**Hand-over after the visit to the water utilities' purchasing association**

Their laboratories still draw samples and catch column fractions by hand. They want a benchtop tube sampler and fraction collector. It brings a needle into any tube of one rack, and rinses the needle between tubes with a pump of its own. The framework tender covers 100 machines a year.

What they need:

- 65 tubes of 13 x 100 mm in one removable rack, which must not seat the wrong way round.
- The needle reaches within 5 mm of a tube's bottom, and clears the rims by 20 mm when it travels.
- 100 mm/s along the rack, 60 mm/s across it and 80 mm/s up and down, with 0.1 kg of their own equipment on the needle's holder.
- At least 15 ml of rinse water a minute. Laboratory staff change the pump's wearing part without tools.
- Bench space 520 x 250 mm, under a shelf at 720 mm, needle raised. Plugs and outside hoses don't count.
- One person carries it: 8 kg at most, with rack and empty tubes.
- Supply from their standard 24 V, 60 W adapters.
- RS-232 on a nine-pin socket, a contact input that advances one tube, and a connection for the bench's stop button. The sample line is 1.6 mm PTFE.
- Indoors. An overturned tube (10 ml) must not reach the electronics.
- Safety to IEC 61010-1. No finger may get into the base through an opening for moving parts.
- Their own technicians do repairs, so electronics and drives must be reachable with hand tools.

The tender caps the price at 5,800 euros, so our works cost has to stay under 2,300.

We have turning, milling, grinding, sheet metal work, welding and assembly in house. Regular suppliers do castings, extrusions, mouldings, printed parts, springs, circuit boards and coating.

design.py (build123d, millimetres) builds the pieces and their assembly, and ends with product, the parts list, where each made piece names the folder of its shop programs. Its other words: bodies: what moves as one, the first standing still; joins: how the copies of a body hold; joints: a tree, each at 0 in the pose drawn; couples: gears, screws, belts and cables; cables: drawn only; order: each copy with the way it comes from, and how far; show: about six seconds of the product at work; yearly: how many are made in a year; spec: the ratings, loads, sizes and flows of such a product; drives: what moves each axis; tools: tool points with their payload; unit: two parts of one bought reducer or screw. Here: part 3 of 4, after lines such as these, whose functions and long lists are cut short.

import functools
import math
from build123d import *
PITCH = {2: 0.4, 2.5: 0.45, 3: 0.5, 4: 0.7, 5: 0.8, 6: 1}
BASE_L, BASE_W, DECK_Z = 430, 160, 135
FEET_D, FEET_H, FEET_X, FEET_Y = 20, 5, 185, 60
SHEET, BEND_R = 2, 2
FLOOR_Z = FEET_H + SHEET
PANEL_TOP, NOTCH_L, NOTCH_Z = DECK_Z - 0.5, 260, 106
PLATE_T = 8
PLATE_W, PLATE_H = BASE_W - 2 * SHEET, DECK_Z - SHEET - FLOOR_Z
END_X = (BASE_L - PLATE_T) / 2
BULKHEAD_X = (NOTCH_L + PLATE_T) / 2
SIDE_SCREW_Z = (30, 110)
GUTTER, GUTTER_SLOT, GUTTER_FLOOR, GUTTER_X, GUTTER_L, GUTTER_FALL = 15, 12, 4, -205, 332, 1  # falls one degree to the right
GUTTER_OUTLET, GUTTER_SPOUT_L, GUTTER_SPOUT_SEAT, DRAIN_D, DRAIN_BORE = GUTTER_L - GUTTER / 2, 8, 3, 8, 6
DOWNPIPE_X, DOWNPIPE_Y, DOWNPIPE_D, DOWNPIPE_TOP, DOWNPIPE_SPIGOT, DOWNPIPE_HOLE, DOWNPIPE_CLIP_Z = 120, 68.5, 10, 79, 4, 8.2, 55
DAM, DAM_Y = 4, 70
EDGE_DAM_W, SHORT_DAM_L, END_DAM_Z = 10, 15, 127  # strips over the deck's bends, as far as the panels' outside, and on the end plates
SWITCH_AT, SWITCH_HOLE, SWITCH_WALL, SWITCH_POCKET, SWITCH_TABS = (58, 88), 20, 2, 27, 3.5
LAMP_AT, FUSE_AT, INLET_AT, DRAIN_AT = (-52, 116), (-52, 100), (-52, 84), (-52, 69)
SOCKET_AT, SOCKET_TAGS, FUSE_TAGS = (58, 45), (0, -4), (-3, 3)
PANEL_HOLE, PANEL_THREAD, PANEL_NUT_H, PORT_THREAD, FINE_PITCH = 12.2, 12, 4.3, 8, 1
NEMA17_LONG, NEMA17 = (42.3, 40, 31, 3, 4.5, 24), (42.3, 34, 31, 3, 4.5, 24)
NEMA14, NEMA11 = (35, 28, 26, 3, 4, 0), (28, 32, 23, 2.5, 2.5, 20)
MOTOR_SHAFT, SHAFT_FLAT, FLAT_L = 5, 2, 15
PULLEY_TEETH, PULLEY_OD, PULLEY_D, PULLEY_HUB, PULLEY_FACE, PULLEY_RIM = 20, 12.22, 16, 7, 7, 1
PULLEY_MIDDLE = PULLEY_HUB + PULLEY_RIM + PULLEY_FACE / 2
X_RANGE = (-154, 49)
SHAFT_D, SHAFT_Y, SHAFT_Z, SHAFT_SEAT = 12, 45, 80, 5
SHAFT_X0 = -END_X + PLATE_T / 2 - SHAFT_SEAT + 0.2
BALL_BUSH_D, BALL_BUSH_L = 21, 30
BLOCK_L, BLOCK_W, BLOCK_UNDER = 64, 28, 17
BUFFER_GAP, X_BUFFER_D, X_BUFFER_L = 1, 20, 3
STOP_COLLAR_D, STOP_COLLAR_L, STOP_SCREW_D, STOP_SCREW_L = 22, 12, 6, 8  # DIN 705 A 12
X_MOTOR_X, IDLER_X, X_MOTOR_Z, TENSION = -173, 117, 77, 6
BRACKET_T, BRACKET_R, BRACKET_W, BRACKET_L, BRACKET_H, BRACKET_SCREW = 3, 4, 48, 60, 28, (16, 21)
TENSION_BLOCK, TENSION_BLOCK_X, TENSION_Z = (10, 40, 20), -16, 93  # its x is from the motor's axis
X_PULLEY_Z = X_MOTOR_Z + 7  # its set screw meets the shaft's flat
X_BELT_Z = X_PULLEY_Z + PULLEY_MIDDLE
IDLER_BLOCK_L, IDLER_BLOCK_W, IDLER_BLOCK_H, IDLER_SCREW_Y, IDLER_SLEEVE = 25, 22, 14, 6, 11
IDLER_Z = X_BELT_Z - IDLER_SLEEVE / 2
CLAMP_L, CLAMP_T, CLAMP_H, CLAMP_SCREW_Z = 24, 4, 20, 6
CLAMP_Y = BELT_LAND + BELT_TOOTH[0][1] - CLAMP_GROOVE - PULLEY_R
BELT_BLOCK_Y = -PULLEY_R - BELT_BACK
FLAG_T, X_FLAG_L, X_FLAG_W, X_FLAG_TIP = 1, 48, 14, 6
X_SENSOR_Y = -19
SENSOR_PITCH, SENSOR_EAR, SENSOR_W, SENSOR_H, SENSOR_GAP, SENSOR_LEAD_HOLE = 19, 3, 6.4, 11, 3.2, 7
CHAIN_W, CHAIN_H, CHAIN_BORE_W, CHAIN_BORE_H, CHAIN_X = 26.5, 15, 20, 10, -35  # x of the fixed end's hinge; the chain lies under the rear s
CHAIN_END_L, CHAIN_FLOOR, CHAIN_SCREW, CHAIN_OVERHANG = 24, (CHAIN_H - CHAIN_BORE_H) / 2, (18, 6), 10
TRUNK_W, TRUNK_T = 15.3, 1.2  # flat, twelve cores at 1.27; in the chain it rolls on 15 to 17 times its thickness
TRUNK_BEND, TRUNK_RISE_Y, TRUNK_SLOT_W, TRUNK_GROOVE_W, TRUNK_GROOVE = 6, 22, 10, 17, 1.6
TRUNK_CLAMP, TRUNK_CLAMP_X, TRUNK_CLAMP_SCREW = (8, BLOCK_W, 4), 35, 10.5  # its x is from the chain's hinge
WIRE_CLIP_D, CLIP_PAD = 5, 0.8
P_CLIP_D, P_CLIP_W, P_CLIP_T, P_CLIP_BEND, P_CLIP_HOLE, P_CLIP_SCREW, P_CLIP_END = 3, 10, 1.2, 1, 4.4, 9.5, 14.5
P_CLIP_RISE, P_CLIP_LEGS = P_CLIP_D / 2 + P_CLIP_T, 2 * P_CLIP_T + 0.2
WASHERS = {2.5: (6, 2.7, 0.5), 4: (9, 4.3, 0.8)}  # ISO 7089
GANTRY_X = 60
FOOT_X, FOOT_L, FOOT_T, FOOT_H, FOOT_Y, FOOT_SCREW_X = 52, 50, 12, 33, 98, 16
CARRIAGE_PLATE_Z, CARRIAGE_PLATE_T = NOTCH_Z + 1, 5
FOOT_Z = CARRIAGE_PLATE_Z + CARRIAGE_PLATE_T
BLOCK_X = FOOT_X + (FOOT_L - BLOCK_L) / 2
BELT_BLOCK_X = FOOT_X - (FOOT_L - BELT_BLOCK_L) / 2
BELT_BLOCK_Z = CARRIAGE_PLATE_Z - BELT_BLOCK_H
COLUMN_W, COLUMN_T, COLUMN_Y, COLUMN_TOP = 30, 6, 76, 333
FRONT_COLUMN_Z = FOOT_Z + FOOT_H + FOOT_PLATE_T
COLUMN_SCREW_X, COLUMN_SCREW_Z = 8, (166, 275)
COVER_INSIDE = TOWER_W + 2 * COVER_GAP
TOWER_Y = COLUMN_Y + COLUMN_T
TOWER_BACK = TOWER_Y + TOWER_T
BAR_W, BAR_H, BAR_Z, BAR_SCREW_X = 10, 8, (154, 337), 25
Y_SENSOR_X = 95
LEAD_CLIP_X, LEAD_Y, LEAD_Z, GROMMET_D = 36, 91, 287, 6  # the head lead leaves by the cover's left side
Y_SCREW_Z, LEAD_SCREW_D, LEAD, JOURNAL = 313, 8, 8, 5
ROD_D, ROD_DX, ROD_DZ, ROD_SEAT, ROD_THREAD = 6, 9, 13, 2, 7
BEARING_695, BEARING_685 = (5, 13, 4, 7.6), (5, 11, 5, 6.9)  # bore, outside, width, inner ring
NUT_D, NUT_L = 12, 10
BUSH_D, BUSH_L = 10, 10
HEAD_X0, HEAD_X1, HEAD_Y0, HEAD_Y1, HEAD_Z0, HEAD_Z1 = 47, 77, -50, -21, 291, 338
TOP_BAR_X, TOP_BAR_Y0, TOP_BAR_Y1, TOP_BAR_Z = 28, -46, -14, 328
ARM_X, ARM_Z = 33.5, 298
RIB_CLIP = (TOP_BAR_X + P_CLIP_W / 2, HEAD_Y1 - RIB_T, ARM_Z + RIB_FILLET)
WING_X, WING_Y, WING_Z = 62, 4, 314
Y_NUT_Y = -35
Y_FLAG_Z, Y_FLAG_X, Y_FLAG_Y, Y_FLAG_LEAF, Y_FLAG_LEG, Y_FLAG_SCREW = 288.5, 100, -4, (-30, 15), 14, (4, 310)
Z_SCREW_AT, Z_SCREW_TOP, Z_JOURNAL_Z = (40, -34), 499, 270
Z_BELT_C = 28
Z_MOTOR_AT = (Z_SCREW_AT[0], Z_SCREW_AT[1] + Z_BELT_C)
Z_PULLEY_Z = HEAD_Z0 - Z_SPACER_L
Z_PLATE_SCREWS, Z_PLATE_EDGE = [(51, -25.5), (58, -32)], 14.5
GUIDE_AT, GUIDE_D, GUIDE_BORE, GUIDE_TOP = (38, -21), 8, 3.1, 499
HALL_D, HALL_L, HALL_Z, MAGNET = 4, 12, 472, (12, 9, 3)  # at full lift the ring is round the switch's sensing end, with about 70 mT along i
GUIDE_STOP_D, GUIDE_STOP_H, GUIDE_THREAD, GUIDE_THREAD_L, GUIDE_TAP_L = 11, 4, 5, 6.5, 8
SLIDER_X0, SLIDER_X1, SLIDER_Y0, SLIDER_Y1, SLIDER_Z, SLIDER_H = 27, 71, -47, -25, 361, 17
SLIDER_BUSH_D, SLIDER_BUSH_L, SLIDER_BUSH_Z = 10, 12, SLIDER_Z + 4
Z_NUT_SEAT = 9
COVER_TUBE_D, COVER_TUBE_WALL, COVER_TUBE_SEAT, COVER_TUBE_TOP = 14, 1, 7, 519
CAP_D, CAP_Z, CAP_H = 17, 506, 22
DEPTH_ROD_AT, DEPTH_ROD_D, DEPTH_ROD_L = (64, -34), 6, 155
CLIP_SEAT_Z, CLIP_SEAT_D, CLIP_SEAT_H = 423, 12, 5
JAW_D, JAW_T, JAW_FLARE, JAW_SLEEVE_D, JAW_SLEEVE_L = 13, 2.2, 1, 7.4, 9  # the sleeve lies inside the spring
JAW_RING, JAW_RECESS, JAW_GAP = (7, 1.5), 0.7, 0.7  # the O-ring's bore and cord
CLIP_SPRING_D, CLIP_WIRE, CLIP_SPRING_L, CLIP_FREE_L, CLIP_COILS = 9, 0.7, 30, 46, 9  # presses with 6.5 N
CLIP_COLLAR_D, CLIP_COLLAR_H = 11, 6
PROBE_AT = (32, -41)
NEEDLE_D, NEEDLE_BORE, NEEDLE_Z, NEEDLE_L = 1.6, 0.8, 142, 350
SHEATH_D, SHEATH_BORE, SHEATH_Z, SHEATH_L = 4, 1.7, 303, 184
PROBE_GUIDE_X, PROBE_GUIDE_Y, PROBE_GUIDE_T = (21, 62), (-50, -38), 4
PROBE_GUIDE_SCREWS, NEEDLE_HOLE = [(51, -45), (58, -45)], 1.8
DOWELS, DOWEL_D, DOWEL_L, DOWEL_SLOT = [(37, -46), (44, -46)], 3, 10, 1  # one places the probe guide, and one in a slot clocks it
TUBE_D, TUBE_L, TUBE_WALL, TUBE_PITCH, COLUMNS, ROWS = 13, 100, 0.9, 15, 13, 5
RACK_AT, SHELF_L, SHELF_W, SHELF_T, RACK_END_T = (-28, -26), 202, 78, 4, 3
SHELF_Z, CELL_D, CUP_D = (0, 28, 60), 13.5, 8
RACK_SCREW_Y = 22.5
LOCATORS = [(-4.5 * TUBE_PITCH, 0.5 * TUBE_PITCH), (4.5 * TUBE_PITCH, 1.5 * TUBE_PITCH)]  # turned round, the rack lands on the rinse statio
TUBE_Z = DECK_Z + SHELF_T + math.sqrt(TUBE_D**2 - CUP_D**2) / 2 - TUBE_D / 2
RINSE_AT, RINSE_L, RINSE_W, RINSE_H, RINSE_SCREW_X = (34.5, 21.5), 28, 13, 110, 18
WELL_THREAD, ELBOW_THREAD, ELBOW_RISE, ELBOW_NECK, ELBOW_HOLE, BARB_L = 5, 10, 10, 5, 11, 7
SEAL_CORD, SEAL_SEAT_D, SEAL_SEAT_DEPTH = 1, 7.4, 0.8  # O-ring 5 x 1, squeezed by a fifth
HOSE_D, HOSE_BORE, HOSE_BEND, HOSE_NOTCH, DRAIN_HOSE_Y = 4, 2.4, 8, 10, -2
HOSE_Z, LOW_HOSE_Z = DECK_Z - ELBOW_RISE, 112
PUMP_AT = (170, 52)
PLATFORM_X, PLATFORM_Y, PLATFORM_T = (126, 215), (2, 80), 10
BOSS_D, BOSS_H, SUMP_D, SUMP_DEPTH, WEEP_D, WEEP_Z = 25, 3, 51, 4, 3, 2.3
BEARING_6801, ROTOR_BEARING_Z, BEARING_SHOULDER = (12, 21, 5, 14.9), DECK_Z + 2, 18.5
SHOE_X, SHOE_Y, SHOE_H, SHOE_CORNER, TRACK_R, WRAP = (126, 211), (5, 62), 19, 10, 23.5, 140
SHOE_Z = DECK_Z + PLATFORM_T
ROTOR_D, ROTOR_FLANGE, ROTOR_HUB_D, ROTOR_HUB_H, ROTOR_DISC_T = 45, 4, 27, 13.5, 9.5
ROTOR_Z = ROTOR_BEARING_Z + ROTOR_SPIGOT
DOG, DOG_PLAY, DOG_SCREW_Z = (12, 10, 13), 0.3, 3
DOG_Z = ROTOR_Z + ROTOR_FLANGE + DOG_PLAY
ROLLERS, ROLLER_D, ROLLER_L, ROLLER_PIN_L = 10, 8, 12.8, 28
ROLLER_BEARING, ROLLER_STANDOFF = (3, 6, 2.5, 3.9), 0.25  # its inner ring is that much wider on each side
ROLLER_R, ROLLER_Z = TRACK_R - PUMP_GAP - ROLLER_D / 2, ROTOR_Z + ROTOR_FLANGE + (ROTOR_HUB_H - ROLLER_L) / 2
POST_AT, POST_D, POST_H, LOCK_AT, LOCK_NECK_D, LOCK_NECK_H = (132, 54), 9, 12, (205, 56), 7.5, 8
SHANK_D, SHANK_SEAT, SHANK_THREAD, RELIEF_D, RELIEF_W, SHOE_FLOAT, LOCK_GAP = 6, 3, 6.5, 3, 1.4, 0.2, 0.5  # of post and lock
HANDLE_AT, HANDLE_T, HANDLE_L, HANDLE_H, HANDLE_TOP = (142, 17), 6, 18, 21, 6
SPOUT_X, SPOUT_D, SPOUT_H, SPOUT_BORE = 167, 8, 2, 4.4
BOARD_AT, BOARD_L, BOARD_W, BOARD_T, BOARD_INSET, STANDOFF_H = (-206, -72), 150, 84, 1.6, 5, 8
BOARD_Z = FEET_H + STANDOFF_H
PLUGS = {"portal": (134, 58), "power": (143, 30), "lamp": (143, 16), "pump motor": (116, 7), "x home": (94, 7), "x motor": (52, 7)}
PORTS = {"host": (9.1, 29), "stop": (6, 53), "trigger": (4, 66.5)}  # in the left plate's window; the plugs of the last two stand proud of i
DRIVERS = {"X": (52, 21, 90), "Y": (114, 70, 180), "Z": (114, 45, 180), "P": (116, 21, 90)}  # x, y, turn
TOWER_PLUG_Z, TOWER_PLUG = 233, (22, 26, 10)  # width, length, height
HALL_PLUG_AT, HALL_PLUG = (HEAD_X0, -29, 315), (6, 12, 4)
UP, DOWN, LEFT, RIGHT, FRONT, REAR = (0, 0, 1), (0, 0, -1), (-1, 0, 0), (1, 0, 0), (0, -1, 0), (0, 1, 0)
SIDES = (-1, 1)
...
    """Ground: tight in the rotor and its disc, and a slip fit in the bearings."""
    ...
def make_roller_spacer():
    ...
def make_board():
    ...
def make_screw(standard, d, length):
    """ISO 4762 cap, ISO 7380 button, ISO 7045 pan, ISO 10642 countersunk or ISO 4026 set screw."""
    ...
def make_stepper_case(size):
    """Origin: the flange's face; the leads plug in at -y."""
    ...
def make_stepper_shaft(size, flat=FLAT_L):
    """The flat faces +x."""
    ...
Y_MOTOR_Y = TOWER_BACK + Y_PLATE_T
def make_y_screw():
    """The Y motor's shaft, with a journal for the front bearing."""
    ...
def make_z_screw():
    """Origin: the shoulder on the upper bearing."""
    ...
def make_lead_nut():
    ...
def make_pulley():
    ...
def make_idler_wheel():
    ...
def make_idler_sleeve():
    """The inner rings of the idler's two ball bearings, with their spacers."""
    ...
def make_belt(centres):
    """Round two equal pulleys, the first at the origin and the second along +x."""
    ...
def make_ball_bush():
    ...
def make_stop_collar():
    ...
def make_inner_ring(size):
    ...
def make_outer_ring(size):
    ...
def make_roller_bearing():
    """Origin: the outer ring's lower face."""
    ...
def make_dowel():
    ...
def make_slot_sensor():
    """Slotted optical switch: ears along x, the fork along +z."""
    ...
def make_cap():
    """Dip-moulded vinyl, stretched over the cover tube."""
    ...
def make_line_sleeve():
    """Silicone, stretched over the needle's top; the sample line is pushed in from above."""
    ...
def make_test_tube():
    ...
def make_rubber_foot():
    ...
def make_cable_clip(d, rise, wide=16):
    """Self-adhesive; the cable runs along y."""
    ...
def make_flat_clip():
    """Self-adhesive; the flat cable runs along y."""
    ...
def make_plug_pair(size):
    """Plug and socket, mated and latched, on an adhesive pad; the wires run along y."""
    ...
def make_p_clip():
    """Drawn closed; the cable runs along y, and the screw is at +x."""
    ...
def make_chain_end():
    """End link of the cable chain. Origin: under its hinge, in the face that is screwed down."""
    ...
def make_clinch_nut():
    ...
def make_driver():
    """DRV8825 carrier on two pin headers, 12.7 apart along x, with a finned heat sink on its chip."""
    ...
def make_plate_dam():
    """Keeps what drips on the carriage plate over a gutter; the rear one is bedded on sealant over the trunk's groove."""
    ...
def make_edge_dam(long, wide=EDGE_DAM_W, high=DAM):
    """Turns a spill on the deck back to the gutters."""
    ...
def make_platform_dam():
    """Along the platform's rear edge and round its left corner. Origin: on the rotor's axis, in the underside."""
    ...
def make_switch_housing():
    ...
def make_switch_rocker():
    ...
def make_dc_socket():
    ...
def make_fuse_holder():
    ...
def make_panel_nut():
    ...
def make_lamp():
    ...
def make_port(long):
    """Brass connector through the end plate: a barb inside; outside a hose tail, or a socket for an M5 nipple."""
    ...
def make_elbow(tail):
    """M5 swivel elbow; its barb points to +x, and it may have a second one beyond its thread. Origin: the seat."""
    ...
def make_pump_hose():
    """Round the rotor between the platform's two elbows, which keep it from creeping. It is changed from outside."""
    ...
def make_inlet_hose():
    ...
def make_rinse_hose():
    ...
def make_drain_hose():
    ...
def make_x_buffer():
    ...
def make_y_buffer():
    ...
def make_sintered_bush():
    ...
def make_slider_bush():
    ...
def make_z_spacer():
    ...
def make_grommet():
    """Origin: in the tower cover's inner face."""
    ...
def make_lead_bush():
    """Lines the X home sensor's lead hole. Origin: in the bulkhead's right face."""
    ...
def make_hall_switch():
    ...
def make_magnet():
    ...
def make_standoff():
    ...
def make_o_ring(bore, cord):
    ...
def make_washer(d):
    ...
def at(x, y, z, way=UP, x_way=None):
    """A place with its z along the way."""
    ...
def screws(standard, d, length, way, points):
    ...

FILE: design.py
def pulley_screws(place, flat):
    """Two set screws, a quarter turn apart; the first bears on the flat, if the shaft has one."""
    reach = [(SHAFT_FLAT if flat else MOTOR_SHAFT / 2) + 5, MOTOR_SHAFT / 2 + 5]
    return [place * Rot(0, 0, 90 * k) * at(r, 0, PULLEY_HUB / 2, RIGHT) * make_screw(GRUB, 3, 5) for k, r in enumerate(reach)]


CAP, BUTTON, PAN, SUNK, GRUB = "ISO4762", "ISO7380", "ISO7045", "ISO10642", "ISO4026"
LEFT_FACE, BULKHEAD_FACE, RIGHT_FACE = PLATE_T / 2 - END_X, BULKHEAD_X - PLATE_T / 2, BASE_L / 2
X_STOP = BLOCK_X - BLOCK_L / 2 + X_RANGE[0] - BUFFER_GAP - X_BUFFER_L  # face of the stop collars
BALL_BUSHES = [(BLOCK_X + i * (BLOCK_L - BALL_BUSH_L) / 2, j * SHAFT_Y) for j in SIDES for i in SIDES]
FOOT_MID, ROD_X = FOOT_Y - FOOT_T / 2, GANTRY_X + ROD_DX
ROD_BUSHES = [(HEAD_Y0, RODS[0][1]), (WING_Y - BUSH_L, RODS[0][1]), (HEAD_Y0, RODS[1][1])]
Z_BELT_Z = Z_PULLEY_Z - PULLEY_MIDDLE
X_PULLEY, Z_PULLEYS = at(X_MOTOR_X, 0, X_PULLEY_Z), [at(*Z_SCREW_AT, Z_PULLEY_Z, DOWN), at(*Z_MOTOR_AT, Z_PULLEY_Z, DOWN, LEFT)]
JAW_Z = CLIP_SEAT_Z + CLIP_SEAT_H + JAW_GAP
SPRING_Z = JAW_Z + JAW_T
COLLAR_Z = SPRING_Z + CLIP_SPRING_L
SHOE_TOP = SHOE_Z + SHOE_H
PLATFORM_SEAT = SHOE_Z - SUMP_DEPTH
UNDER_DECK = DECK_Z - SHEET
FLOOR_CLIP, TOWER_CLIP_Z = (60, -42), 200
GUTTERS = [at(GUTTER_X, s * (PLATE_W - GUTTER) / 2, NOTCH_Z - GUTTER) * Rot(0, GUTTER_FALL, 0) for s in SIDES]
CHAIN_ENDS = [at(CHAIN_X, SHAFT_Y, FLOOR_Z), at(CHAIN_HINGE_X, SHAFT_Y, CHAIN_TOP, DOWN)]
LEAD_CLIPS = [at(LEAD_CLIP_X, TOWER_BACK, LEAD_Z, REAR, DOWN), at(*RIB_CLIP, FRONT, UP)]
ROTOR_BEARINGS = [ROTOR_BEARING_Z, ROTOR_BEARING_Z + BEARING_6801[2]]
ROLLER_BEARINGS = [(PUMP_AT[0] + x, PUMP_AT[1] + y, z) for x, y in ROLLER_PINS for z in (ROLLER_Z, ROLLER_Z + ROLLER_L - ROLLER_BEARING[2])]
UNDER_GUIDE = HEAD_Z0 - PROBE_GUIDE_T
HOSE_CLIP_X, CLIP_RISE = 90, WIRE_CLIP_D / 2 + 0.9
EDGE_DAM_Y, FRONT_DAM_L = (BASE_W - EDGE_DAM_W) / 2, RIGHT_FACE - PLATFORM_X[0] + SHORT_DAM_L
SHORT_DAMS = [*[(SHORT_DAM_L / 2 - RIGHT_FACE, s * EDGE_DAM_Y) for s in SIDES], (PLATFORM_X[0] - SHORT_DAM_L / 2, EDGE_DAM_Y)]

if __name__ == "__main__":
    x_shaft, bearing_block, ball_bush, x_buffer, stop_collar = make_x_shaft(), make_bearing_block(), make_ball_bush(), make_x_buffer(), make_stop_collar()
    side_panel, gutter, gutter_spout, downpipe, plate_dam = make_side_panel(), make_gutter(), make_gutter_spout(), make_downpipe(), make_plate_dam()
    chain_end, trunk_clamp, clinch_nut, p_clip, clip_washer = make_chain_end(), make_trunk_clamp(), make_clinch_nut(), make_p_clip(), make_washer(4)
    driver, rubber_foot, standoff, panel_nut, dowel, guide_washer = make_driver(), make_rubber_foot(), make_standoff(), make_panel_nut(), make_dowel(), make_washer(2.5)
    pulley, slot_sensor, lead_nut, elbow = make_pulley(), make_slot_sensor(), make_lead_nut(), make_elbow(False)
    cover_bar, y_rod, y_buffer, sintered_bush = make_cover_bar(), make_y_rod(), make_y_buffer(), make_sintered_bush()
    inner_685, outer_685 = make_inner_ring(BEARING_685), make_outer_ring(BEARING_685)
    rack_shelf, rack_end, rack_locator, test_tube = make_rack_shelf(), make_rack_end(), make_rack_locator(), make_test_tube()
    pump_roller, roller_pin, roller_bearing, roller_spacer, pump_elbow = make_pump_roller(), make_roller_pin(), make_roller_bearing(), make_roller_spacer(), make_elbow(True)
    inner_6801, outer_6801 = make_inner_ring(BEARING_6801), make_outer_ring(BEARING_6801)
    well_seal, hose_clip, pipe_clip = make_o_ring(5, SEAL_CORD), make_cable_clip(HOSE_D, UNDER_DECK - HOSE_Z), make_cable_clip(DOWNPIPE_D, BULKHEAD_FACE - DOWNPIPE_X, 13)
    short_dam = make_edge_dam(SHORT_DAM_L)

    assembly = Compound(children=[
        at(0, 0, FEET_H) * make_floor_pan(),  # Floor pan-1
        *[at(0, s * PLATE_W / 2, FEET_H, UP, (-s, 0, 0)) * side_panel for s in SIDES],  # Side panel
        *[at(i * FEET_X, j * FEET_Y, FEET_H) * rubber_foot for i in SIDES for j in SIDES],  # Rubber foot
        *[place * gutter for place in GUTTERS],  # Gutter
        *[place * at(GUTTER_OUTLET, 0, GUTTER_SPOUT_SEAT, DOWN) * gutter_spout for place in GUTTERS],  # Gutter spout
        *[at(x, y, FLOOR_Z) * downpipe for x, y in DOWNPIPES],  # Downpipe
        *[at(BULKHEAD_FACE, y, DOWNPIPE_CLIP_Z, LEFT) * pipe_clip for _, y in DOWNPIPES],  # Downpipe clip
        *[at(x, y, FEET_H) * standoff for x, y in STANDOFFS],  # Standoff
        at(*BOARD_AT, BOARD_Z) * make_board(),  # Control board-1
        *[at(BOARD_AT[0] + x, BOARD_AT[1] + y, BOARD_Z + BOARD_T) * Rot(0, 0, turn) * driver for x, y, turn in DRIVERS.values()],  # Stepper driver
        *screws(PAN, 3, 6, UP, [(x, y, BOARD_Z + BOARD_T) for x, y in STANDOFFS]),  # Board screw
        at(*FLOOR_CLIP, FLOOR_Z, UP, REAR) * make_cable_clip(WIRE_CLIP_D, CLIP_RISE),  # Floor clip-1
        *[place * chain_end for place in CHAIN_ENDS],  # Chain end
        *[at(x, y, FEET_H, DOWN) * clinch_nut for x, y in FLOOR_CHAIN_SCREWS + FLOOR_CLAMP_SCREWS],  # Chain nut
        *screws(SUNK, 3, 6, UP, [(x, y, FLOOR_Z + CHAIN_FLOOR) for x, y in FLOOR_CHAIN_SCREWS]),  # Chain floor screw
        *screws(SUNK, 3, 6, DOWN, [(x, y, CHAIN_TOP - CHAIN_FLOOR) for x, y in BLOCK_CHAIN_SCREWS]),  # Chain block screw, thread lock
        *[place * at(TRUNK_CLAMP_X, 0, 0) * trunk_clamp for place in CHAIN_ENDS],  # Trunk clamp
        *screws(BUTTON, 3, 8, UP, [(x, y, FLOOR_Z + TRUNK_CLAMP[2]) for x, y in FLOOR_CLAMP_SCREWS]),  # Trunk floor screw
        *screws(BUTTON, 3, 10, DOWN, [(x, y, CHAIN_TOP - TRUNK_CLAMP[2]) for x, y in BLOCK_CLAMP_SCREWS]),  # Trunk block screw, thread lock
        at(-END_X, 0, FLOOR_Z) * make_left_plate(),  # Left plate-1
        at(BULKHEAD_X, 0, FLOOR_Z) * make_bulkhead(),  # Bulkhead-1
        at(END_X, 0, FLOOR_Z) * make_right_plate(),  # Right plate-1
        *screws(BUTTON, 4, 10, DOWN, [(x, y, FEET_H) for x, y in FLOOR_SCREWS]),  # Floor screw
        *[at(i * END_X, j * BASE_W / 2, z, (0, j, 0)) * make_screw(BUTTON, 3, 8) for j in SIDES for i in SIDES for z in SIDE_SCREW_Z],  # Side screw
        at(0, 0, DECK_Z) * make_deck(),  # Deck-1
        *screws(BUTTON, 3, 8, UP, [(x, y, DECK_Z) for x, y in DECK_SCREWS]),  # Deck screw
        *[at(x, y, DECK_Z) * short_dam for x, y in SHORT_DAMS],  # Short dam
        at(RIGHT_FACE - FRONT_DAM_L / 2, -EDGE_DAM_Y, DECK_Z) * make_edge_dam(FRONT_DAM_L),  # Front dam-1
        at(-RIGHT_FACE - DAM / 2, 0, END_DAM_Z, UP, REAR) * make_edge_dam(PLATE_W, DAM, DECK_Z + DAM - END_DAM_Z),  # Left dam-1
        at(RIGHT_FACE + DAM / 2, 0, END_DAM_Z, UP, REAR) * make_edge_dam(PLATE_W, DAM, SHOE_Z + DAM - END_DAM_Z),  # Right dam-1
        at(*PUMP_AT, SHOE_Z) * make_platform_dam(),  # Platform dam-1

        at(RIGHT_FACE, *SWITCH_AT, RIGHT, UP) * make_switch_housing(),  # Power switch-1
        at(RIGHT_FACE, *SWITCH_AT, RIGHT, UP) * make_switch_rocker(),  # Switch rocker-1
        at(RIGHT_FACE, *FUSE_AT, RIGHT) * make_fuse_holder(),  # Fuse holder-1
        at(RIGHT_FACE, *SOCKET_AT, RIGHT) * make_dc_socket(),  # Power socket-1
        *[at(RIGHT_FACE - PLATE_T, *p, LEFT) * panel_nut for p in (FUSE_AT, SOCKET_AT)],  # Panel nut
        at(RIGHT_FACE - PLATE_T + 2, *LAMP_AT, RIGHT) * make_lamp(),  # Power lamp-1
        at(RIGHT_FACE, *INLET_AT, RIGHT) * make_port(False),  # Inlet port-1
        at(RIGHT_FACE, *DRAIN_AT, RIGHT) * make_port(True),  # Drain port-1

        *[at(SHAFT_X0, s * SHAFT_Y, SHAFT_Z, RIGHT) * x_shaft for s in SIDES],  # X shaft
        *[at(X_STOP, s * SHAFT_Y, SHAFT_Z, LEFT, UP) * stop_collar for s in SIDES],  # Stop collar
        *screws(GRUB, STOP_SCREW_D, STOP_SCREW_L, UP, [(X_STOP - STOP_COLLAR_L / 2, s * SHAFT_Y, SHAFT_Z + SHAFT_D / 2 + STOP_SCREW_L) for s in SIDES]),  # Collar set screw, thread lock

        *[at(x, s * SHAFT_Y, SHAFT_Z, RIGHT) * x_buffer for x in (X_STOP, BULKHEAD_FACE - X_BUFFER_L) for s in SIDES],  # X buffer
        at(LEFT_FACE, 0, X_MOTOR_Z) * make_x_motor_bracket(),  # X motor bracket-1
        *screws(CAP, 4, 10, RIGHT, [(LEFT_FACE + BRACKET_T, s * BRACKET_SCREW[0], X_MOTOR_Z + BRACKET_SCREW[1]) for s in SIDES]),  # Bracket screw
        at(X_MOTOR_X, 0, X_MOTOR_Z) * make_stepper_case(NEMA17_LONG),  # X motor-1
        at(X_MOTOR_X, 0, X_MOTOR_Z) * make_stepper_shaft(NEMA17_LONG),  # X motor shaft-1
        *screws(CAP, 3, 6, UP, [(X_MOTOR_X + x, y, X_MOTOR_Z + BRACKET_T) for x, y in X_MOTOR_SCREWS[2:]]),  # X motor screw, nylon patch
        at(X_MOTOR_X, 0, X_MOTOR_Z + BRACKET_T) * make_tension_block(),  # Tension block-1
        *screws(CAP, 3, 20, UP, [(X_MOTOR_X + x, y, TENSION_Z) for x, y in X_MOTOR_SCREWS[:2]]),  # Tension block screw, nylon patch
        at(-BASE_L / 2, 0, TENSION_Z, LEFT) * make_screw(CAP, 4, 30),  # Tension screw-1
        X_PULLEY * pulley,  # X pulley-1
        *pulley_screws(X_PULLEY, True),  # X pulley screw, thread lock
        at(IDLER_X, 0, IDLER_Z) * make_idler_block(),  # Idler block-1
        *screws(CAP, 4, 16, RIGHT, [(BULKHEAD_FACE + PLATE_T, s * IDLER_SCREW_Y, IDLER_Z - IDLER_BLOCK_H / 2) for s in SIDES]),  # Idler block screw
        at(IDLER_X, 0, IDLER_Z) * make_idler_sleeve(),  # Idler sleeve-1
        at(IDLER_X, 0, IDLER_Z) * make_idler_wheel(),  # Idler pulley-1
        at(IDLER_X, 0, IDLER_Z + IDLER_SLEEVE) * make_screw(CAP, 3, 20),  # Idler screw, thread lock-1
        at(X_MOTOR_X, 0, X_BELT_Z) * make_belt(IDLER_X - X_MOTOR_X),  # X belt-1
        at(BULKHEAD_FACE, X_SENSOR_Y, X_SENSOR_Z, LEFT, UP) * slot_sensor,  # Home sensor-1
        at(BULKHEAD_FACE + PLATE_T, X_SENSOR_Y, X_SENSOR_Z, RIGHT) * make_lead_bush(),  # Lead bush-1
        *screws(CAP, 3, 8, LEFT, [(BULKHEAD_FACE - SENSOR_EAR, X_SENSOR_Y, X_SENSOR_Z + s * SENSOR_PITCH / 2) for s in SIDES]),  # X sensor screw

        *[at(BLOCK_X, s * SHAFT_Y, SHAFT_Z) * bearing_block for s in SIDES],  # Bearing block
        *[at(x - BALL_BUSH_L / 2, y, SHAFT_Z, RIGHT) * ball_bush for x, y in BALL_BUSHES],  # Ball bush
        *screws(GRUB, 4, 4, DOWN, [(x, y, SHAFT_Z - BALL_BUSH_D / 2 - 4) for x, y in BALL_BUSHES]),  # Bush set screw, thread lock
        at(FOOT_X, 0, CARRIAGE_PLATE_Z) * make_carriage_plate(),  # Carriage plate-1
        *screws(CAP, 4, 12, UP, [(FOOT_X + x, y, FOOT_Z) for x, y in BLOCK_SCREWS]),  # Block screw
        at(BELT_BLOCK_X, BELT_BLOCK_Y, BELT_BLOCK_Z) * make_belt_block(),  # Belt block-1
        *screws(SUNK, 3, 12, UP, [(BELT_BLOCK_X + x, BELT_BLOCK_Y + y, FOOT_Z) for x, y in BELT_BLOCK_SCREWS]),  # Belt block screw
        at(BELT_BLOCK_X, CLAMP_Y, X_BELT_Z) * make_belt_clamp(),  # Belt clamp-1
        *screws(CAP, 3, 12, REAR, [(BELT_BLOCK_X + x, CLAMP_Y + CLAMP_T, X_BELT_Z + z) for x, z in CLAMP_SCREWS]),  # Belt clamp screw, thread lock
        at(BELT_BLOCK_X, BELT_BLOCK_Y, BELT_BLOCK_Z) * make_x_flag(),  # X flag-1
        *screws(PAN, 3, 6, DOWN, [(BELT_BLOCK_X + x, BELT_BLOCK_Y + y, BELT_BLOCK_Z - FLAG_T) for x, y in BELT_BLOCK_SCREWS]),  # X flag screw
        *[at(FOOT_X, s * DAM_Y, FOOT_Z) * plate_dam for s in SIDES],  # Plate dam

        at(FOOT_X, -FOOT_MID, FOOT_Z) * make_foot_block(),  # Foot block-1
        at(FOOT_X, FOOT_MID, FOOT_Z) * make_tower_foot(),  # Tower foot-1
        *screws(SUNK, 4, 12, DOWN, [(FOOT_X + x, y, CARRIAGE_PLATE_Z) for x, y in FOOT_SCREWS]),  # Foot screw
        at(FOOT_X, -FOOT_MID, FOOT_Z + FOOT_H) * make_foot_plate(),  # Foot plate-1
        *screws(SUNK, 4, 12, UP, [(FOOT_X + s * FOOT_SCREW_X, -FOOT_MID, FRONT_COLUMN_Z) for s in SIDES]),  # Foot plate screw
        at(GANTRY_X, -COLUMN_Y, Y_SCREW_Z) * make_front_column(),  # Front column-1
        *screws(SUNK, 3, 12, DOWN, [(GANTRY_X + s * COLUMN_SCREW_X, -COLUMN_Y - COLUMN_T / 2, FOOT_Z + FOOT_H) for s in SIDES]),  # Front column screw
        at(GANTRY_X, COLUMN_Y, Y_SCREW_Z) * make_rear_column(),  # Rear column-1
        at(GANTRY_X, TOWER_Y, FOOT_Z) * make_tower_plate(),  # Tower plate-1
        *screws(SUNK, 4, 12, FRONT, [(FOOT_X + x, TOWER_Y, z) for x, z in TOWER_SCREWS]),  # Tower screw
        *screws(CAP, 3, 8, REAR, [(GANTRY_X + x, TOWER_BACK, z) for x, z in COLUMN_SCREWS]),  # Rear column screw
        *[at(GANTRY_X, TOWER_BACK + BAR_W / 2, z) * cover_bar for z in BAR_Z],  # Cover bar
        *screws(CAP, 3, 14, REAR, [(GANTRY_X + x, TOWER_BACK + BAR_W, z) for x, z in BAR_SCREWS]),  # Bar screw
        at(GANTRY_X, TOWER_Y, FOOT_Z) * make_tower_cover(),  # Tower cover-1
        *[at(GANTRY_X + s * (COVER_INSIDE / 2 + SHEET), TOWER_BACK + BAR_W / 2, z, (s, 0, 0)) * make_screw(BUTTON, 3, 8) for s in SIDES for z in BAR_Z],  # Cover screw
        at(FOOT_X, TOWER_BACK, TOWER_CLIP_Z, REAR) * make_flat_clip(),  # Tower clip-1
        at(FOOT_X, TOWER_BACK, TOWER_PLUG_Z, REAR) * make_plug_pair(TOWER_PLUG),  # Tower plug-1
        at(GANTRY_X - COVER_INSIDE / 2, LEAD_Y, LEAD_Z, LEFT) * make_grommet(),  # Grommet-1
        *[place * p_clip for place in LEAD_CLIPS],  # Lead clip
        *[place * at(P_CLIP_SCREW, 0, P_CLIP_LEGS) * clip_washer for place in LEAD_CLIPS],  # Lead clip washer
        *[place * at(P_CLIP_SCREW, 0, P_CLIP_LEGS + WASHERS[4][2]) * make_screw(CAP, 4, 8) for place in LEAD_CLIPS],  # Lead clip screw, thread lock
        at(Y_SENSOR_X, TOWER_Y, Y_FLAG_Z, FRONT, UP) * slot_sensor,  # Home sensor-2
        *screws(CAP, 3, 6, FRONT, [(Y_SENSOR_X, TOWER_Y - SENSOR_EAR, Y_FLAG_Z + s * SENSOR_PITCH / 2) for s in SIDES]),  # Y sensor screw
        at(GANTRY_X, TOWER_Y, Y_SCREW_Z, REAR) * make_y_register(),  # Y motor register-1
        at(GANTRY_X, TOWER_BACK, Y_SCREW_Z) * make_y_motor_plate(),  # Y motor plate-1
        *screws(CAP, 3, 6, REAR, [(GANTRY_X + x, Y_MOTOR_Y, Y_SCREW_Z + z) for x, z in Y_PLATE_SCREWS]),  # Y plate screw, thread lock
        at(GANTRY_X, Y_MOTOR_Y, Y_SCREW_Z, FRONT) * make_stepper_case(NEMA14),  # Y motor-1
        at(GANTRY_X, Y_MOTOR_Y, Y_SCREW_Z, FRONT) * make_y_screw(),  # Y lead screw-1
        *screws(SUNK, 3, 6, FRONT, [(GANTRY_X + x, TOWER_BACK, Y_SCREW_Z + z) for x, z in square(NEMA14[2])]),  # Y motor screw, thread lock
        at(GANTRY_X, -TOWER_Y, Y_SCREW_Z, REAR) * make_outer_ring(BEARING_695),  # Y bearing outer ring-1
        at(GANTRY_X, -TOWER_Y, Y_SCREW_Z, REAR) * make_inner_ring(BEARING_695),  # Y bearing inner ring-1
        *[at(ROD_X, -COLUMN_Y - ROD_SEAT, z, REAR) * y_rod for _, z in RODS],  # Y rod
        *screws(BUTTON, 3, 10, FRONT, [(ROD_X, -TOWER_Y, z) for _, z in RODS]),  # Front rod screw
        *screws(SUNK, 3, 10, REAR, [(ROD_X, TOWER_Y, z) for _, z in RODS]),  # Rear rod screw
        *[at(ROD_X, s * COLUMN_Y, RODS[0][1], (0, -s, 0)) * y_buffer for s in SIDES],  # Y buffer

        at(*HEAD) * make_y_carriage(),  # Y carriage-1
        *[at(ROD_X, y, z, REAR) * sintered_bush for y, z in ROD_BUSHES],  # Rod bush
        at(GANTRY_X, Y_NUT_Y - NUT_L / 2, Y_SCREW_Z, REAR) * lead_nut,  # Y nut-1
        at(GANTRY_X + NUT_D / 2 + 10, Y_NUT_Y, Y_SCREW_Z, RIGHT) * make_screw(GRUB, 3, 10),  # Y nut set screw, thread lock-1
        at(HEAD_X1, Y_FLAG_Y, Y_FLAG_Z) * make_y_flag(),  # Y flag-1
        *screws(PAN, 2.5, 6, RIGHT, [(HEAD_X1 + FLAG_T, *p) for p in Y_FLAG_SCREWS]),  # Y flag screw
        *[at(*Z_SCREW_AT, z) * outer_685 for z in (HEAD_Z0, HEAD_Z1 - BEARING_685[2])],  # Z bearing outer ring
        *[at(*Z_SCREW_AT, z) * inner_685 for z in (HEAD_Z0, HEAD_Z1 - BEARING_685[2])],  # Z bearing inner ring
        at(*Z_SCREW_AT, HEAD_Z1) * make_z_screw(),  # Z lead screw-1
        at(*Z_SCREW_AT, Z_PULLEY_Z) * make_z_spacer(),  # Z spacer-1
        at(*Z_MOTOR_AT, HEAD_Z0) * make_z_motor_plate(),  # Z motor plate-1
        *screws(CAP, 3, 8, DOWN, [(*p, HEAD_Z0 - SHEET) for p in Z_PLATE_SCREWS]),  # Z plate screw, thread lock
        at(*Z_MOTOR_AT, HEAD_Z0, DOWN, LEFT) * make_stepper_case(NEMA11),  # Z motor-1
        at(*Z_MOTOR_AT, HEAD_Z0, DOWN, LEFT) * make_stepper_shaft(NEMA11, 0),  # Z motor shaft-1
        *screws(CAP, 2.5, 4, DOWN, [(Z_MOTOR_AT[0] + x, Z_MOTOR_AT[1] + y, HEAD_Z0 - SHEET) for x, y in square(NEMA11[2])]),  # Z motor screw, thread lock
        *[place * pulley for place in Z_PULLEYS],  # Z pulley
        *(pulley_screws(Z_PULLEYS[0], True) + pulley_screws(Z_PULLEYS[1], False)),  # Z pulley screw, thread lock
        at(*Z_SCREW_AT, Z_BELT_Z, UP, REAR) * make_belt(Z_BELT_C),  # Z belt-1
        at(*PROBE_AT, HEAD_Z0) * make_probe_guide(),  # Probe guide-1
        *[at(*p, ARM_Z, DOWN) * dowel for p in DOWELS],  # Probe guide dowel
        *[at(*p, UNDER_GUIDE, DOWN) * guide_washer for p in PROBE_GUIDE_SCREWS],  # Probe guide washer
        *screws(CAP, 2.5, 10, DOWN, [(*p, UNDER_GUIDE - WASHERS[2.5][2]) for p in PROBE_GUIDE_SCREWS]),  # Probe guide screw, thread lock
        at(*GUIDE_AT, TOP_BAR_Z) * make_guide_tube(),  # Guide tube-1
        at(GUIDE_AT[0] - GUIDE_D / 2 - 6, GUIDE_AT[1], GUIDE_SCREW_Z, LEFT) * make_screw(GRUB, 3, 6),  # Guide set screw, thread lock-1
        at(*GUIDE_AT, HALL_Z) * make_hall_switch(),  # Hall switch-1
        at(*HALL_PLUG_AT, LEFT) * make_plug_pair(HALL_PLUG),  # Head plug-1
        at(*GUIDE_AT, GUIDE_TOP) * make_guide_stop(),  # Guide stop-1

        at(*Z_SCREW_AT, SLIDER_Z) * make_slider(),  # Slider-1
        at(*Z_SCREW_AT, SLIDER_Z + Z_NUT_SEAT - NUT_L) * lead_nut,  # Z nut-1
        at(Z_SCREW_AT[0], Z_SCREW_AT[1] - NUT_D / 2 - 6, SLIDER_Z + Z_NUT_SEAT / 2, FRONT) * make_screw(GRUB, 3, 6),  # Z nut set screw, thread lock-1
        at(*GUIDE_AT, SLIDER_BUSH_Z) * make_slider_bush(),  # Slider bush-1
        at(*GUIDE_AT, SLIDER_Z) * make_magnet(),  # Magnet-1
        at(*Z_SCREW_AT, SLIDER_Z + SLIDER_H - COVER_TUBE_SEAT) * make_cover_tube(),  # Cover tube-1
        at(*Z_SCREW_AT, CAP_Z) * make_cap(),  # Cap-1
        at(*DEPTH_ROD_AT, HEAD_Z1) * make_depth_rod(),  # Depth rod-1
        at(DEPTH_ROD_AT[0] + DEPTH_ROD_D / 2 + 6, DEPTH_ROD_AT[1], SLIDER_MID, RIGHT) * make_screw(CAP, 3, 6),  # Depth screw-1
        at(*DEPTH_ROD_AT, CLIP_SEAT_Z) * make_clip_seat(),  # Spring seat-1
        at(DEPTH_ROD_AT[0], DEPTH_ROD_AT[1] + DEPTH_ROD_D / 2 + 3, CLIP_SEAT_Z + CLIP_SEAT_H / 2, REAR) * make_screw(GRUB, 2.5, 3),  # Seat set screw-1
        at(*DEPTH_ROD_AT, JAW_Z) * make_clip_jaw(),  # Clip jaw-1
        at(*DEPTH_ROD_AT, JAW_Z + (JAW_RECESS - JAW_GAP) / 2) * make_o_ring(*JAW_RING),  # Jaw ring-1
        at(*DEPTH_ROD_AT, SPRING_Z) * make_clip_spring(),  # Line spring-1
        at(*DEPTH_ROD_AT, COLLAR_Z) * make_clip_collar(),  # Spring collar-1
        at(DEPTH_ROD_AT[0] + DEPTH_ROD_D / 2 + 4, DEPTH_ROD_AT[1], COLLAR_Z + CLIP_COLLAR_H / 2, RIGHT) * make_screw(CAP, 2.5, 4),  # Collar screw-1
        at(*PROBE_AT, SHEATH_Z) * make_sheath(),  # Probe sheath-1
        at(*PROBE_AT, NEEDLE_Z) * make_needle(),  # Probe needle-1
        at(*PROBE_AT, SHEATH_Z + SHEATH_L) * make_line_sleeve(),  # Line sleeve-1
        at(PROBE_AT[0], PROBE_AT[1] - SHEATH_D / 2 - 4, SLIDER_MID, FRONT) * make_screw(GRUB, 3, 4),  # Probe set screw-1

        *[at(RACK_AT[0] + x, RACK_AT[1] + y, DECK_Z) * rack_locator for x, y in LOCATORS],  # Rack locator
        *screws(BUTTON, 3, 8, DOWN, [(RACK_AT[0] + x, RACK_AT[1] + y, UNDER_DECK) for x, y in LOCATORS]),  # Locator screw, thread sealant
        at(*RACK_AT, DECK_Z) * make_rack_floor(),  # Rack floor-1
        *[at(*RACK_AT, DECK_Z + z) * rack_shelf for z in SHELF_Z[1:]],  # Rack shelf
        *[at(RACK_AT[0] + s * SHELF_L / 2, RACK_AT[1], DECK_Z, UP, (s, 0, 0)) * rack_end for s in SIDES],  # Rack end
        *[at(RACK_AT[0] + i * (SHELF_L / 2 + RACK_END_T), RACK_AT[1] + j * RACK_SCREW_Y, DECK_Z + z + SHELF_T / 2, (i, 0, 0)) * make_screw(PAN, 2, 8) for i in SIDES for z in SHELF_Z for j in SIDES],  # Rack screw
        *[at(RACK_AT[0] + x, RACK_AT[1] + y, TUBE_Z) * test_tube for x, y in CELLS],  # Test tube

        at(*RINSE_AT, DECK_Z) * make_rinse_station(),  # Rinse station-1
        *screws(BUTTON, 4, 10, DOWN, [(x, y, UNDER_DECK) for x, y in RINSE_SCREWS]),  # Station screw
        *[at(*well, DECK_Z + SEAL_SEAT_DEPTH / 2) * well_seal for well in WELLS],  # Well seal
        *[at(*well, DECK_Z, UP, way) * elbow for well, way in zip(WELLS, (FRONT, RIGHT))],  # Well elbow
        *[at(HOSE_CLIP_X, y, UNDER_DECK, DOWN, REAR) * hose_clip for y in (RINSE_AT[1], DRAIN_HOSE_Y)],  # Hose clip
        at(*PUMP_AT, DECK_Z) * make_pump_platform(),  # Pump platform-1
        *screws(CAP, 3, 14, UP, [(x, y, PLATFORM_SEAT) for x, y in PLATFORM_SCREWS]),  # Platform screw
        at(SPOUT_X, PLATFORM_Y[0], DECK_Z + PLATFORM_T / 2, FRONT) * make_leak_spout(),  # Leak spout-1
        *[at(*p, SHOE_Z, DOWN, (*polar((0, 0), -1, way), 0)) * pump_elbow for p, (_, way) in zip(PUMP_HOSE_HOLES, TRACK_ENDS)],  # Pump elbow
        at(*PUMP_AT, UNDER_DECK) * make_stepper_case(NEMA17),  # Pump motor-1
        at(*PUMP_AT, UNDER_DECK) * make_stepper_shaft(NEMA17),  # Pump motor shaft-1
        *screws(BUTTON, 3, 12, UP, [(x, y, PLATFORM_SEAT) for x, y in PUMP_SCREWS]),  # Pump motor screw, thread sealant
        *[at(*PUMP_AT, z) * outer_6801 for z in ROTOR_BEARINGS],  # Rotor bearing outer ring
        *[at(*PUMP_AT, z) * inner_6801 for z in ROTOR_BEARINGS],  # Rotor bearing inner ring
        at(*PUMP_AT, ROTOR_Z) * make_pump_rotor(),  # Pump rotor-1
        at(*PUMP_AT, DOG_Z) * make_drive_dog(),  # Drive dog-1
        at(PUMP_AT[0] + SHAFT_FLAT + 4, PUMP_AT[1], DOG_Z + DOG_SCREW_Z, RIGHT) * make_screw(GRUB, 3, 4),  # Rotor set screw, nylon patch-1
        at(PUMP_AT[0] + ROTOR_HUB_D / 2, PUMP_AT[1], DOG_Z + DOG_SCREW_Z, RIGHT) * make_screw(GRUB, 3, 3),  # Hub plug, thread sealant-1
        *[at(PUMP_AT[0] + x, PUMP_AT[1] + y, ROTOR_Z) * roller_pin for x, y in ROLLER_PINS],  # Roller pin
        *[at(PUMP_AT[0] + x, PUMP_AT[1] + y, ROLLER_Z) * pump_roller for x, y in ROLLER_PINS],  # Pump roller
        *[at(*p) * roller_bearing for p in ROLLER_BEARINGS],  # Roller bearing
        *[at(x, y, z + ROLLER_BEARING[2] + ROLLER_STANDOFF) * roller_spacer for x, y, z in ROLLER_BEARINGS[::2]],  # Roller spacer
        at(*PUMP_AT, ROTOR_Z + ROTOR_FLANGE + ROTOR_HUB_H) * make_rotor_disc(),  # Rotor disc-1
        at(*PUMP_AT, SHOE_Z) * make_pump_shoe(),  # Pump shoe-1
        at(*HANDLE_AT, SHOE_TOP) * make_pump_handle(),  # Shoe handle-1
        *screws(CAP, 3, 20, DOWN, [(HANDLE_AT[0], HANDLE_AT[1] + s * HANDLE_L / 4, SHOE_Z + 5) for s in SIDES]),  # Handle screw
        at(*POST_AT, SHOE_Z - SHANK_SEAT) * make_pump_post(),  # Shoe post-1
        at(*LOCK_AT, SHOE_Z - SHANK_SEAT + LOCK_GAP) * make_pump_lock(),  # Shoe lock-1
        at(0, 0, 0) * make_inlet_hose(),  # Inlet hose-1
        at(0, 0, 0) * make_pump_hose(),  # Pump hose-1
        at(0, 0, 0) * make_rinse_hose(),  # Rinse hose-1
        at(0, 0, 0) * make_drain_hose(),  # Drain hose-1
    ])


# ---------------------------------------------------------------- Product

LOCKING = {**dict.fromkeys(["Rotor set screw", "X motor screw", "Tension block screw"], "nylon patch"),
           **dict.fromkeys(["Pump motor screw", "Locator screw", "Hub plug"], "thread sealant"),  # also under their heads
           **dict.fromkeys(["Y motor screw", "Z motor screw", "Y plate screw", "Z plate screw", "X pulley screw", "Z pulley screw", "Idler screw", "Belt clamp screw", "Chain block screw",
                            "Bush set screw", "Collar set screw", "Y nut set screw", "Z nut set screw", "Guide set screw", "Probe guide screw", "Trunk block screw", "Lead clip screw"], "thread lock")}


def full(name):
    """A screw that turns, shakes or gets wet is named with what locks or seals it."""
    return f"{name}, {LOCKING[name]}" if name in LOCKING else name


def each(name, count, first=1):
    return [f"{full(name)}-{k}" for k in range(first, first + count)]


def one(*names):
    return [f"{full(name)}-1" for name in names]


def made(name, material, finish, **more):
    return {name: {"folder": name.lower().replace(" ", "_"), "material": material, "finish": finish, **more}}


def bought(names, what, material=None, finish=None, grams=None, **more):
    entry = {"bought": what, "material": material, "finish": finish, "grams": grams, **more}
    return {full(name): {key: value for key, value in entry.items() if value is not None} for name in names.split(", ")}


def thread(d, start, end, male=False, pitch=None):
    return {"male": male, "d": d, "pitch": pitch or PITCH[d], "from": list(start), "to": list(end)}


def flange_threads(size):
    return [thread(size[3], (x, y, 0), (x, y, -size[4])) for x, y in square(size[2])]


def put(copies, way=None, travel=None, **more):
    copies = [copies] if isinstance(copies, str) else copies
    return {"put": copies, **({"from": list(way), "travel": travel} if way else {}), **more}


def group(name, *steps):
    return {"group": name, "steps": list(steps)}


def joint(name, kind, parent, point, axis, **more):
    return {"name": name, "type": kind, "on": parent, "moves": more.pop("moves", name), "at": list(point), "axis": list(axis), **more}


def cable(d, finish, *points):
    return {"d": d, "finish": finish, "through": [[body, list(point), list(way)] for body, point, way in points]}


def plug(name, pin=0):
    return BOARD_AT[0] + PLUGS[name][0], BOARD_AT[1] + PLUGS[name][1] + pin, BOARD_Z + BOARD_T + 6


def terminal(name, pin):
    return BOARD_AT[0] + PORTS[name][0] - 4, BOARD_AT[1] + PORTS[name][1] + pin, BOARD_Z + BOARD_T + 4


BAR, SHEET_ALLOY, ACETAL, STAINLESS = "aluminium 6061-T6", "aluminium 5052-H32", "acetal (POM)", "stainless steel 303"
BLACK, TAN, ORANGE = "#17151a anodised aluminium", "#c9a78a anodised aluminium", "#d9772b anodised aluminium"
BLACK_PAINT, WHITE, CREAM = "#17151a paint", "#f4f2ee paint", "#d9d2b0 paint"
BLACK_PLASTIC, WHITE_PLASTIC, BRIGHT, BARE = "#17151a plastic", "#ece8da plastic", "stainless steel", "aluminium"
X_MOTOR = "NEMA stepper motor 17, 42 x 40, D shaft 5, 0.42 N m, 1.5 A"
Y_MOTOR = "lead screw stepper motor 14 x 28, Tr8 x 8, 170 long, end turned to 5, with sleeve nut 12 x 10, 0.12 N m, 0.8 A"
Z_MOTOR = "NEMA stepper motor 11, 28 x 32, round shaft 5, 0.06 N m, 0.67 A"
PUMP_MOTOR = "NEMA stepper motor 17, 42 x 34, D shaft 5, 0.26 N m, 1.3 A"
Z_SCREW = "lead screw Tr8 x 8, 229 long, one end turned to 5 with a flat, with sleeve nut 12 x 10"
IDLER, ROCKER = "timing idler pulley GT2, 20 teeth, with stainless ball bearings, bore 3", "round rocker switch, hole 20, on-off, 6 A"
SHANK = thread(4, (0, 0, -RELIEF_W), (0, 0, -SHANK_THREAD), True)
TUBES = each("Test tube", COLUMNS * ROWS)

ON_FLOOR, ON_TOWER, ON_RIB = FLOOR_Z + CLIP_RISE, TOWER_BACK + P_CLIP_RISE, (RIB_CLIP[1] - P_CLIP_RISE, RIB_CLIP[2])
CHAIN_RUN = [("frame", (CHAIN_X, SHAFT_Y, FLOOR_Z + CHAIN_H / 2), LEFT), ("frame", (CHAIN_X - 42, SHAFT_Y, FLOOR_Z + CHAIN_H / 2), LEFT),
             ("portal", (CHAIN_HINGE_X - 28, SHAFT_Y, CHAIN_TOP - CHAIN_H / 2), RIGHT), ("portal", (CHAIN_HINGE_X, SHAFT_Y, CHAIN_TOP - CHAIN_H / 2), RIGHT)]
TRUNK_LOW, TRUNK_UNDER, TRUNK_ON_PLATE = FLOOR_Z + TRUNK_T / 2, CHAIN_TOP - TRUNK_T / 2, FOOT_Z - TRUNK_GROOVE + TRUNK_T / 2
HALL_PLUG_ENDS = [(HEAD_X0 - HALL_PLUG[2] / 2, HALL_PLUG_AT[1], HALL_PLUG_AT[2] + s * HALL_PLUG[1] / 2) for s in SIDES]
HEAD_LEAD, Y_LEAD, SENSOR_LEAD = [(FOOT_X + x, TOWER_BACK + TOWER_PLUG[2] / 2, TOWER_PLUG_Z + TOWER_PLUG[1] / 2) for x in (-7, 0, 7)]  # out of the tower plug
BREAKOUT = (RIB_CLIP[0] + 8, *ON_RIB)  # where the head lead's sheath ends
Z_MOTOR_PLUG = (Z_MOTOR_AT[0], Z_MOTOR_AT[1] - NEMA11[0] / 2 - 2, HEAD_Z0 + NEMA11[1] - 4)
LOCK_OUT = 360 * math.ceil((SHOE_H + SHANK_SEAT + SHANK_THREAD + 1) / PITCH[4])
SHOE_OPEN = 95  # as far as the rack
SOCKET_TAG, FUSE_TAG, SWITCH_TAG = RIGHT_FACE - 18.5, RIGHT_FACE - 30.5, RIGHT_FACE - 22
RED_WIRE, BLACK_WIRE, GREY_CABLE = "#c0281e plastic", "black rubber", "#55565a plastic"

product = {
    "name": "Gantry sampler and fraction collector",
    "yearly": 100,
    "pieces": {
        **made("Floor pan", SHEET_ALLOY, WHITE),
        **made("Side panel", SHEET_ALLOY, WHITE),
        **made("Deck", SHEET_ALLOY, BLACK_PAINT),
        **made("Left plate", BAR, BLACK),
        **made("Bulkhead", BAR, BLACK),
        **made("Right plate", BAR, BLACK),
        **made("Gutter", BAR, BLACK),
        **made("Gutter spout", BAR, BLACK),
        **made("Downpipe", BAR, BLACK),
        **made("Control board", "FR4", "green plastic"),
        **made("X shaft", "hardened shaft steel", "ground steel"),
        **made("X motor bracket", SHEET_ALLOY, BARE),
        **made("Tension block", BAR, BARE),
        **made("Idler block", BAR, BARE),
        **made("Bearing block", BAR, BARE),
        **made("Carriage plate", BAR, BLACK),
        **made("Belt block", BAR, BARE),
        **made("Belt clamp", BAR, BARE),
        **made("Trunk clamp", BAR, BARE),
        **made("X flag", "stainless steel 304", BRIGHT),
        **made("Foot block", BAR, TAN),
        **made("Tower foot", BAR, BLACK),
        **made("Foot plate", BAR, BLACK),
        **made("Front column", BAR, TAN),
        **made("Rear column", BAR, TAN),
        **made("Tower plate", BAR, BLACK),
        **made("Cover bar", BAR, BARE),
        **made("Tower cover", SHEET_ALLOY, CREAM),
        **made("Y motor plate", SHEET_ALLOY, BARE),
        **made("Y motor register", BAR, BLACK),
        **made("Y rod", STAINLESS, BRIGHT),
        **made("Y carriage", BAR, BLACK),
        **made("Y flag", "stainless steel 304", BRIGHT),
        **made("Z motor plate", SHEET_ALLOY, BLACK),
        **made("Probe guide", "PTFE", WHITE_PLASTIC),
        **made("Guide tube", "stainless steel 316", BRIGHT, threads=[thread(GUIDE_THREAD, (0, 0, GUIDE_TOP - TOP_BAR_Z), (0, 0, GUIDE_TOP - TOP_BAR_Z - GUIDE_TAP_L))]),
        **made("Guide stop", STAINLESS, BRIGHT, threads=[thread(GUIDE_THREAD, (0, 0, -RELIEF_W), (0, 0, -GUIDE_THREAD_L), True)]),
        **made("Slider", BAR, BLACK),
        **made("Cover tube", "stainless steel 316", BRIGHT),
        **made("Depth rod", STAINLESS, BRIGHT),
        **made("Spring seat", BAR, BLACK),
        **made("Clip jaw", BAR, BLACK),
        **made("Line spring", "stainless steel 304", BRIGHT),
        **made("Spring collar", STAINLESS, BRIGHT),
        **made("Probe sheath", "PVC", BLACK_PLASTIC),
        **made("Probe needle", "stainless steel 316", BRIGHT),
        **made("Rack locator", ACETAL, BLACK_PLASTIC),
        **made("Rack floor", BAR, ORANGE),
        **made("Rack shelf", BAR, ORANGE),
        **made("Rack end", BAR, ORANGE),
        **made("Rinse station", "PP", WHITE_PLASTIC),
        **made("Pump platform", BAR, BLACK),
        **made("Leak spout", STAINLESS, BRIGHT),
        **made("Pump rotor", BAR, BLACK),
        **made("Drive dog", STAINLESS, BRIGHT),
        **made("Pump roller", STAINLESS, BRIGHT),
        **made("Roller pin", STAINLESS, BRIGHT),
        **made("Roller spacer", STAINLESS, BRIGHT),
        **made("Rotor disc", ACETAL, BLACK_PLASTIC),
        **made("Pump shoe", ACETAL, WHITE_PLASTIC),
        **made("Shoe handle", ACETAL, WHITE_PLASTIC),
        **made("Shoe post", STAINLESS, "blackened steel", threads=[SHANK]),
        **made("Shoe lock", STAINLESS, BRIGHT, threads=[SHANK]),

        **bought("X motor", X_MOTOR, "laminated steel", "black paint", 276, threads=flange_threads(NEMA17_LONG)),
        **bought("X motor shaft", X_MOTOR, "steel", "ground steel", 9),
        **bought("Y motor", Y_MOTOR, "laminated steel", "black paint", 125, threads=flange_threads(NEMA14)),
        **bought("Y lead screw", Y_MOTOR, "stainless steel 304", "rolled steel", 62),
        **bought("Y nut", Y_MOTOR, "brass", "brass", 6),
        **bought("Z motor", Z_MOTOR, "laminated steel", "black paint", 103, threads=flange_threads(NEMA11)),
        **bought("Z motor shaft", Z_MOTOR, "steel", "ground steel", 7),
        **bought("Z lead screw", Z_SCREW, "stainless steel 304", "rolled steel", 62),
        **bought("Z nut", Z_SCREW, "brass", "brass", 6),
        **bought("Pump motor", PUMP_MOTOR, "laminated steel", "black paint", 212, threads=flange_threads(NEMA17)),
        **bought("Pump motor shaft", PUMP_MOTOR, "steel", "ground steel", 8),
        **bought("X pulley, Z pulley", "timing pulley GT2, 20 teeth, 6 mm belt, bore 5", "aluminium 6061", BARE, 6,
                 threads=[thread(3, *[(*polar((0, 0), d / 2, turn), PULLEY_HUB / 2) for d in (MOTOR_SHAFT, PULLEY_D)]) for turn in (0, 90)]),
        **bought("Idler pulley", IDLER, "aluminium 6061", BARE, 3),
        **bought("Idler sleeve", IDLER, "stainless steel 420", "ground steel", 1.5),
        **bought("X belt", "timing belt round-tooth 2 mm, 6 wide, endless, 620 long, 310 teeth", "rubber", "black rubber", 4.6, flexible=True),
        **bought("Z belt", "timing belt round-tooth 2 mm, 6 wide, endless, 96 long, 48 teeth", "rubber", "black rubber", 0.7, flexible=True),
        **bought("Ball bush", "linear ball bush 12 x 21 x 30, standard, 410 N", "bearing steel", "ground steel", 32),
        **bought("Rod bush", "sintered bronze bush 6 x 10 x 10", "sintered bronze", "bronze", 3.3),
        **bought("Slider bush", "wrapped composite bush 8 x 10 x 12, bronze-backed", "phosphor bronze", "bronze", 2.6),
        **bought("Y bearing outer ring, Y bearing inner ring", "BEARING 695"),
        **bought("Z bearing outer ring, Z bearing inner ring", "BEARING 685"),
        **bought("Rotor bearing outer ring, Rotor bearing inner ring", "BEARING 6801"),
        **bought("Roller bearing", "stainless ball bearing 3 x 6 x 2.5, sealed, inner ring 3 wide", "stainless steel 420", "ground steel", 0.3),
        **bought("Probe guide dowel", "ISO2338 3x10", finish=BRIGHT),
        **bought("Z spacer", "bearing spacer 5.1 x 6.8 x 5", "steel", BRIGHT, 0.6),
        **bought("Stop collar", "shaft collar DIN 705 A 12", "steel", "zinc steel", 25, threads=[thread(STOP_SCREW_D, (SHAFT_D / 2, 0, STOP_COLLAR_L / 2), (STOP_COLLAR_D / 2, 0, STOP_COLLAR_L / 2))]),
        **bought("X buffer", "rubber buffer ring 12 x 20 x 3", "rubber NBR", "black rubber", 0.7),
        **bought("Y buffer", "rubber buffer ring 6 x 10 x 6", "rubber NBR", "black rubber", 0.4),
        **bought("Home sensor", "slotted optical sensor 5 V, 3 mm slot, with three leads", "PC", BLACK_PLASTIC, 1.5),
        **bought("Hall switch", "Hall switch 5 V, unipolar, end-sensing, on at 10 mT, 4 mm barrel, with three leads", "PBT-GF30", BLACK_PLASTIC, 0.5),
        **bought("Magnet", "ring magnet 12 x 9 x 3, magnetised along, neodymium", "neodymium", "nickel", 1.1),
        **bought("Stepper driver", "stepper driver carrier DRV8825, 45 V, with a 9 x 9 x 12 heat sink", "FR4", "#5a3a86 plastic", 4),
        **bought("Power switch", ROCKER, "PA6", BLACK_PLASTIC, 4.1),
        **bought("Switch rocker", ROCKER, "PC", "#c0281e plastic", 1.6),
        **bought("Fuse holder", "panel fuse holder 5 x 20 with fuse T 3.15 A", "PA6", BLACK_PLASTIC, 6, threads=[thread(PANEL_THREAD, (0, 0, 0), (0, 0, -14), True, FINE_PITCH)]),
        **bought("Power socket", "DC panel socket 5.5 x 2.5, 24 V 5 A", "PA6-GF30", BLACK_PLASTIC, 2.6, threads=[thread(PANEL_THREAD, (0, 0, 0), (0, 0, -14), True, FINE_PITCH)]),
        **bought("Panel nut", "panel nut M12 x 1", "brass", "nickel", 2, threads=[thread(PANEL_THREAD, (0, 0, 0), (0, 0, PANEL_NUT_H), False, FINE_PITCH)]),
        **bought("Power lamp", "LED 5", finish="green plastic"),
        **bought("Inlet port", "bulkhead fitting M8 x 1, M5 socket to 2.4 barb", "brass", "brass", 7, threads=[thread(PORT_THREAD, (0, 0, 0), (0, 0, -PLATE_T - 1), True, FINE_PITCH)]),
        **bought("Drain port", "bulkhead fitting M8 x 1, 5 hose tail to 2.4 barb", "brass", "brass", 12, threads=[thread(PORT_THREAD, (0, 0, 0), (0, 0, -PLATE_T - 1), True, FINE_PITCH)]),
        **bought("Well elbow", "swivel hose elbow M5, 2.4 barb", "PP", WHITE_PLASTIC, 0.7, threads=[thread(5, (0, 0, 0), (0, 0, WELL_THREAD), True)]),
        **bought("Pump elbow", "swivel bulkhead elbow M5, 2.4 barb at each end", "PP", WHITE_PLASTIC, 0.8, threads=[thread(5, (0, 0, 0), (0, 0, ELBOW_THREAD), True)]),
        **bought("Well seal", "ORING 5x1", "rubber EPDM"),
        **bought("Jaw ring", "ORING 7x1.5", "rubber EPDM"),
        **bought("Pump hose", "silicone pump hose 2.4 x 4, wall 0.8 +- 0.05", "silicone", "#e9e4dc plastic", 0.8, tube=HOSE_D),
        **bought("Inlet hose, Rinse hose, Drain hose", "silicone hose 2.4 x 4", "silicone", "#e9e4dc plastic", 2.2, tube=HOSE_D),
        **bought("Cap", "vinyl end cap 14 x 22", "TPE", "#e8b81c plastic", 1.6),
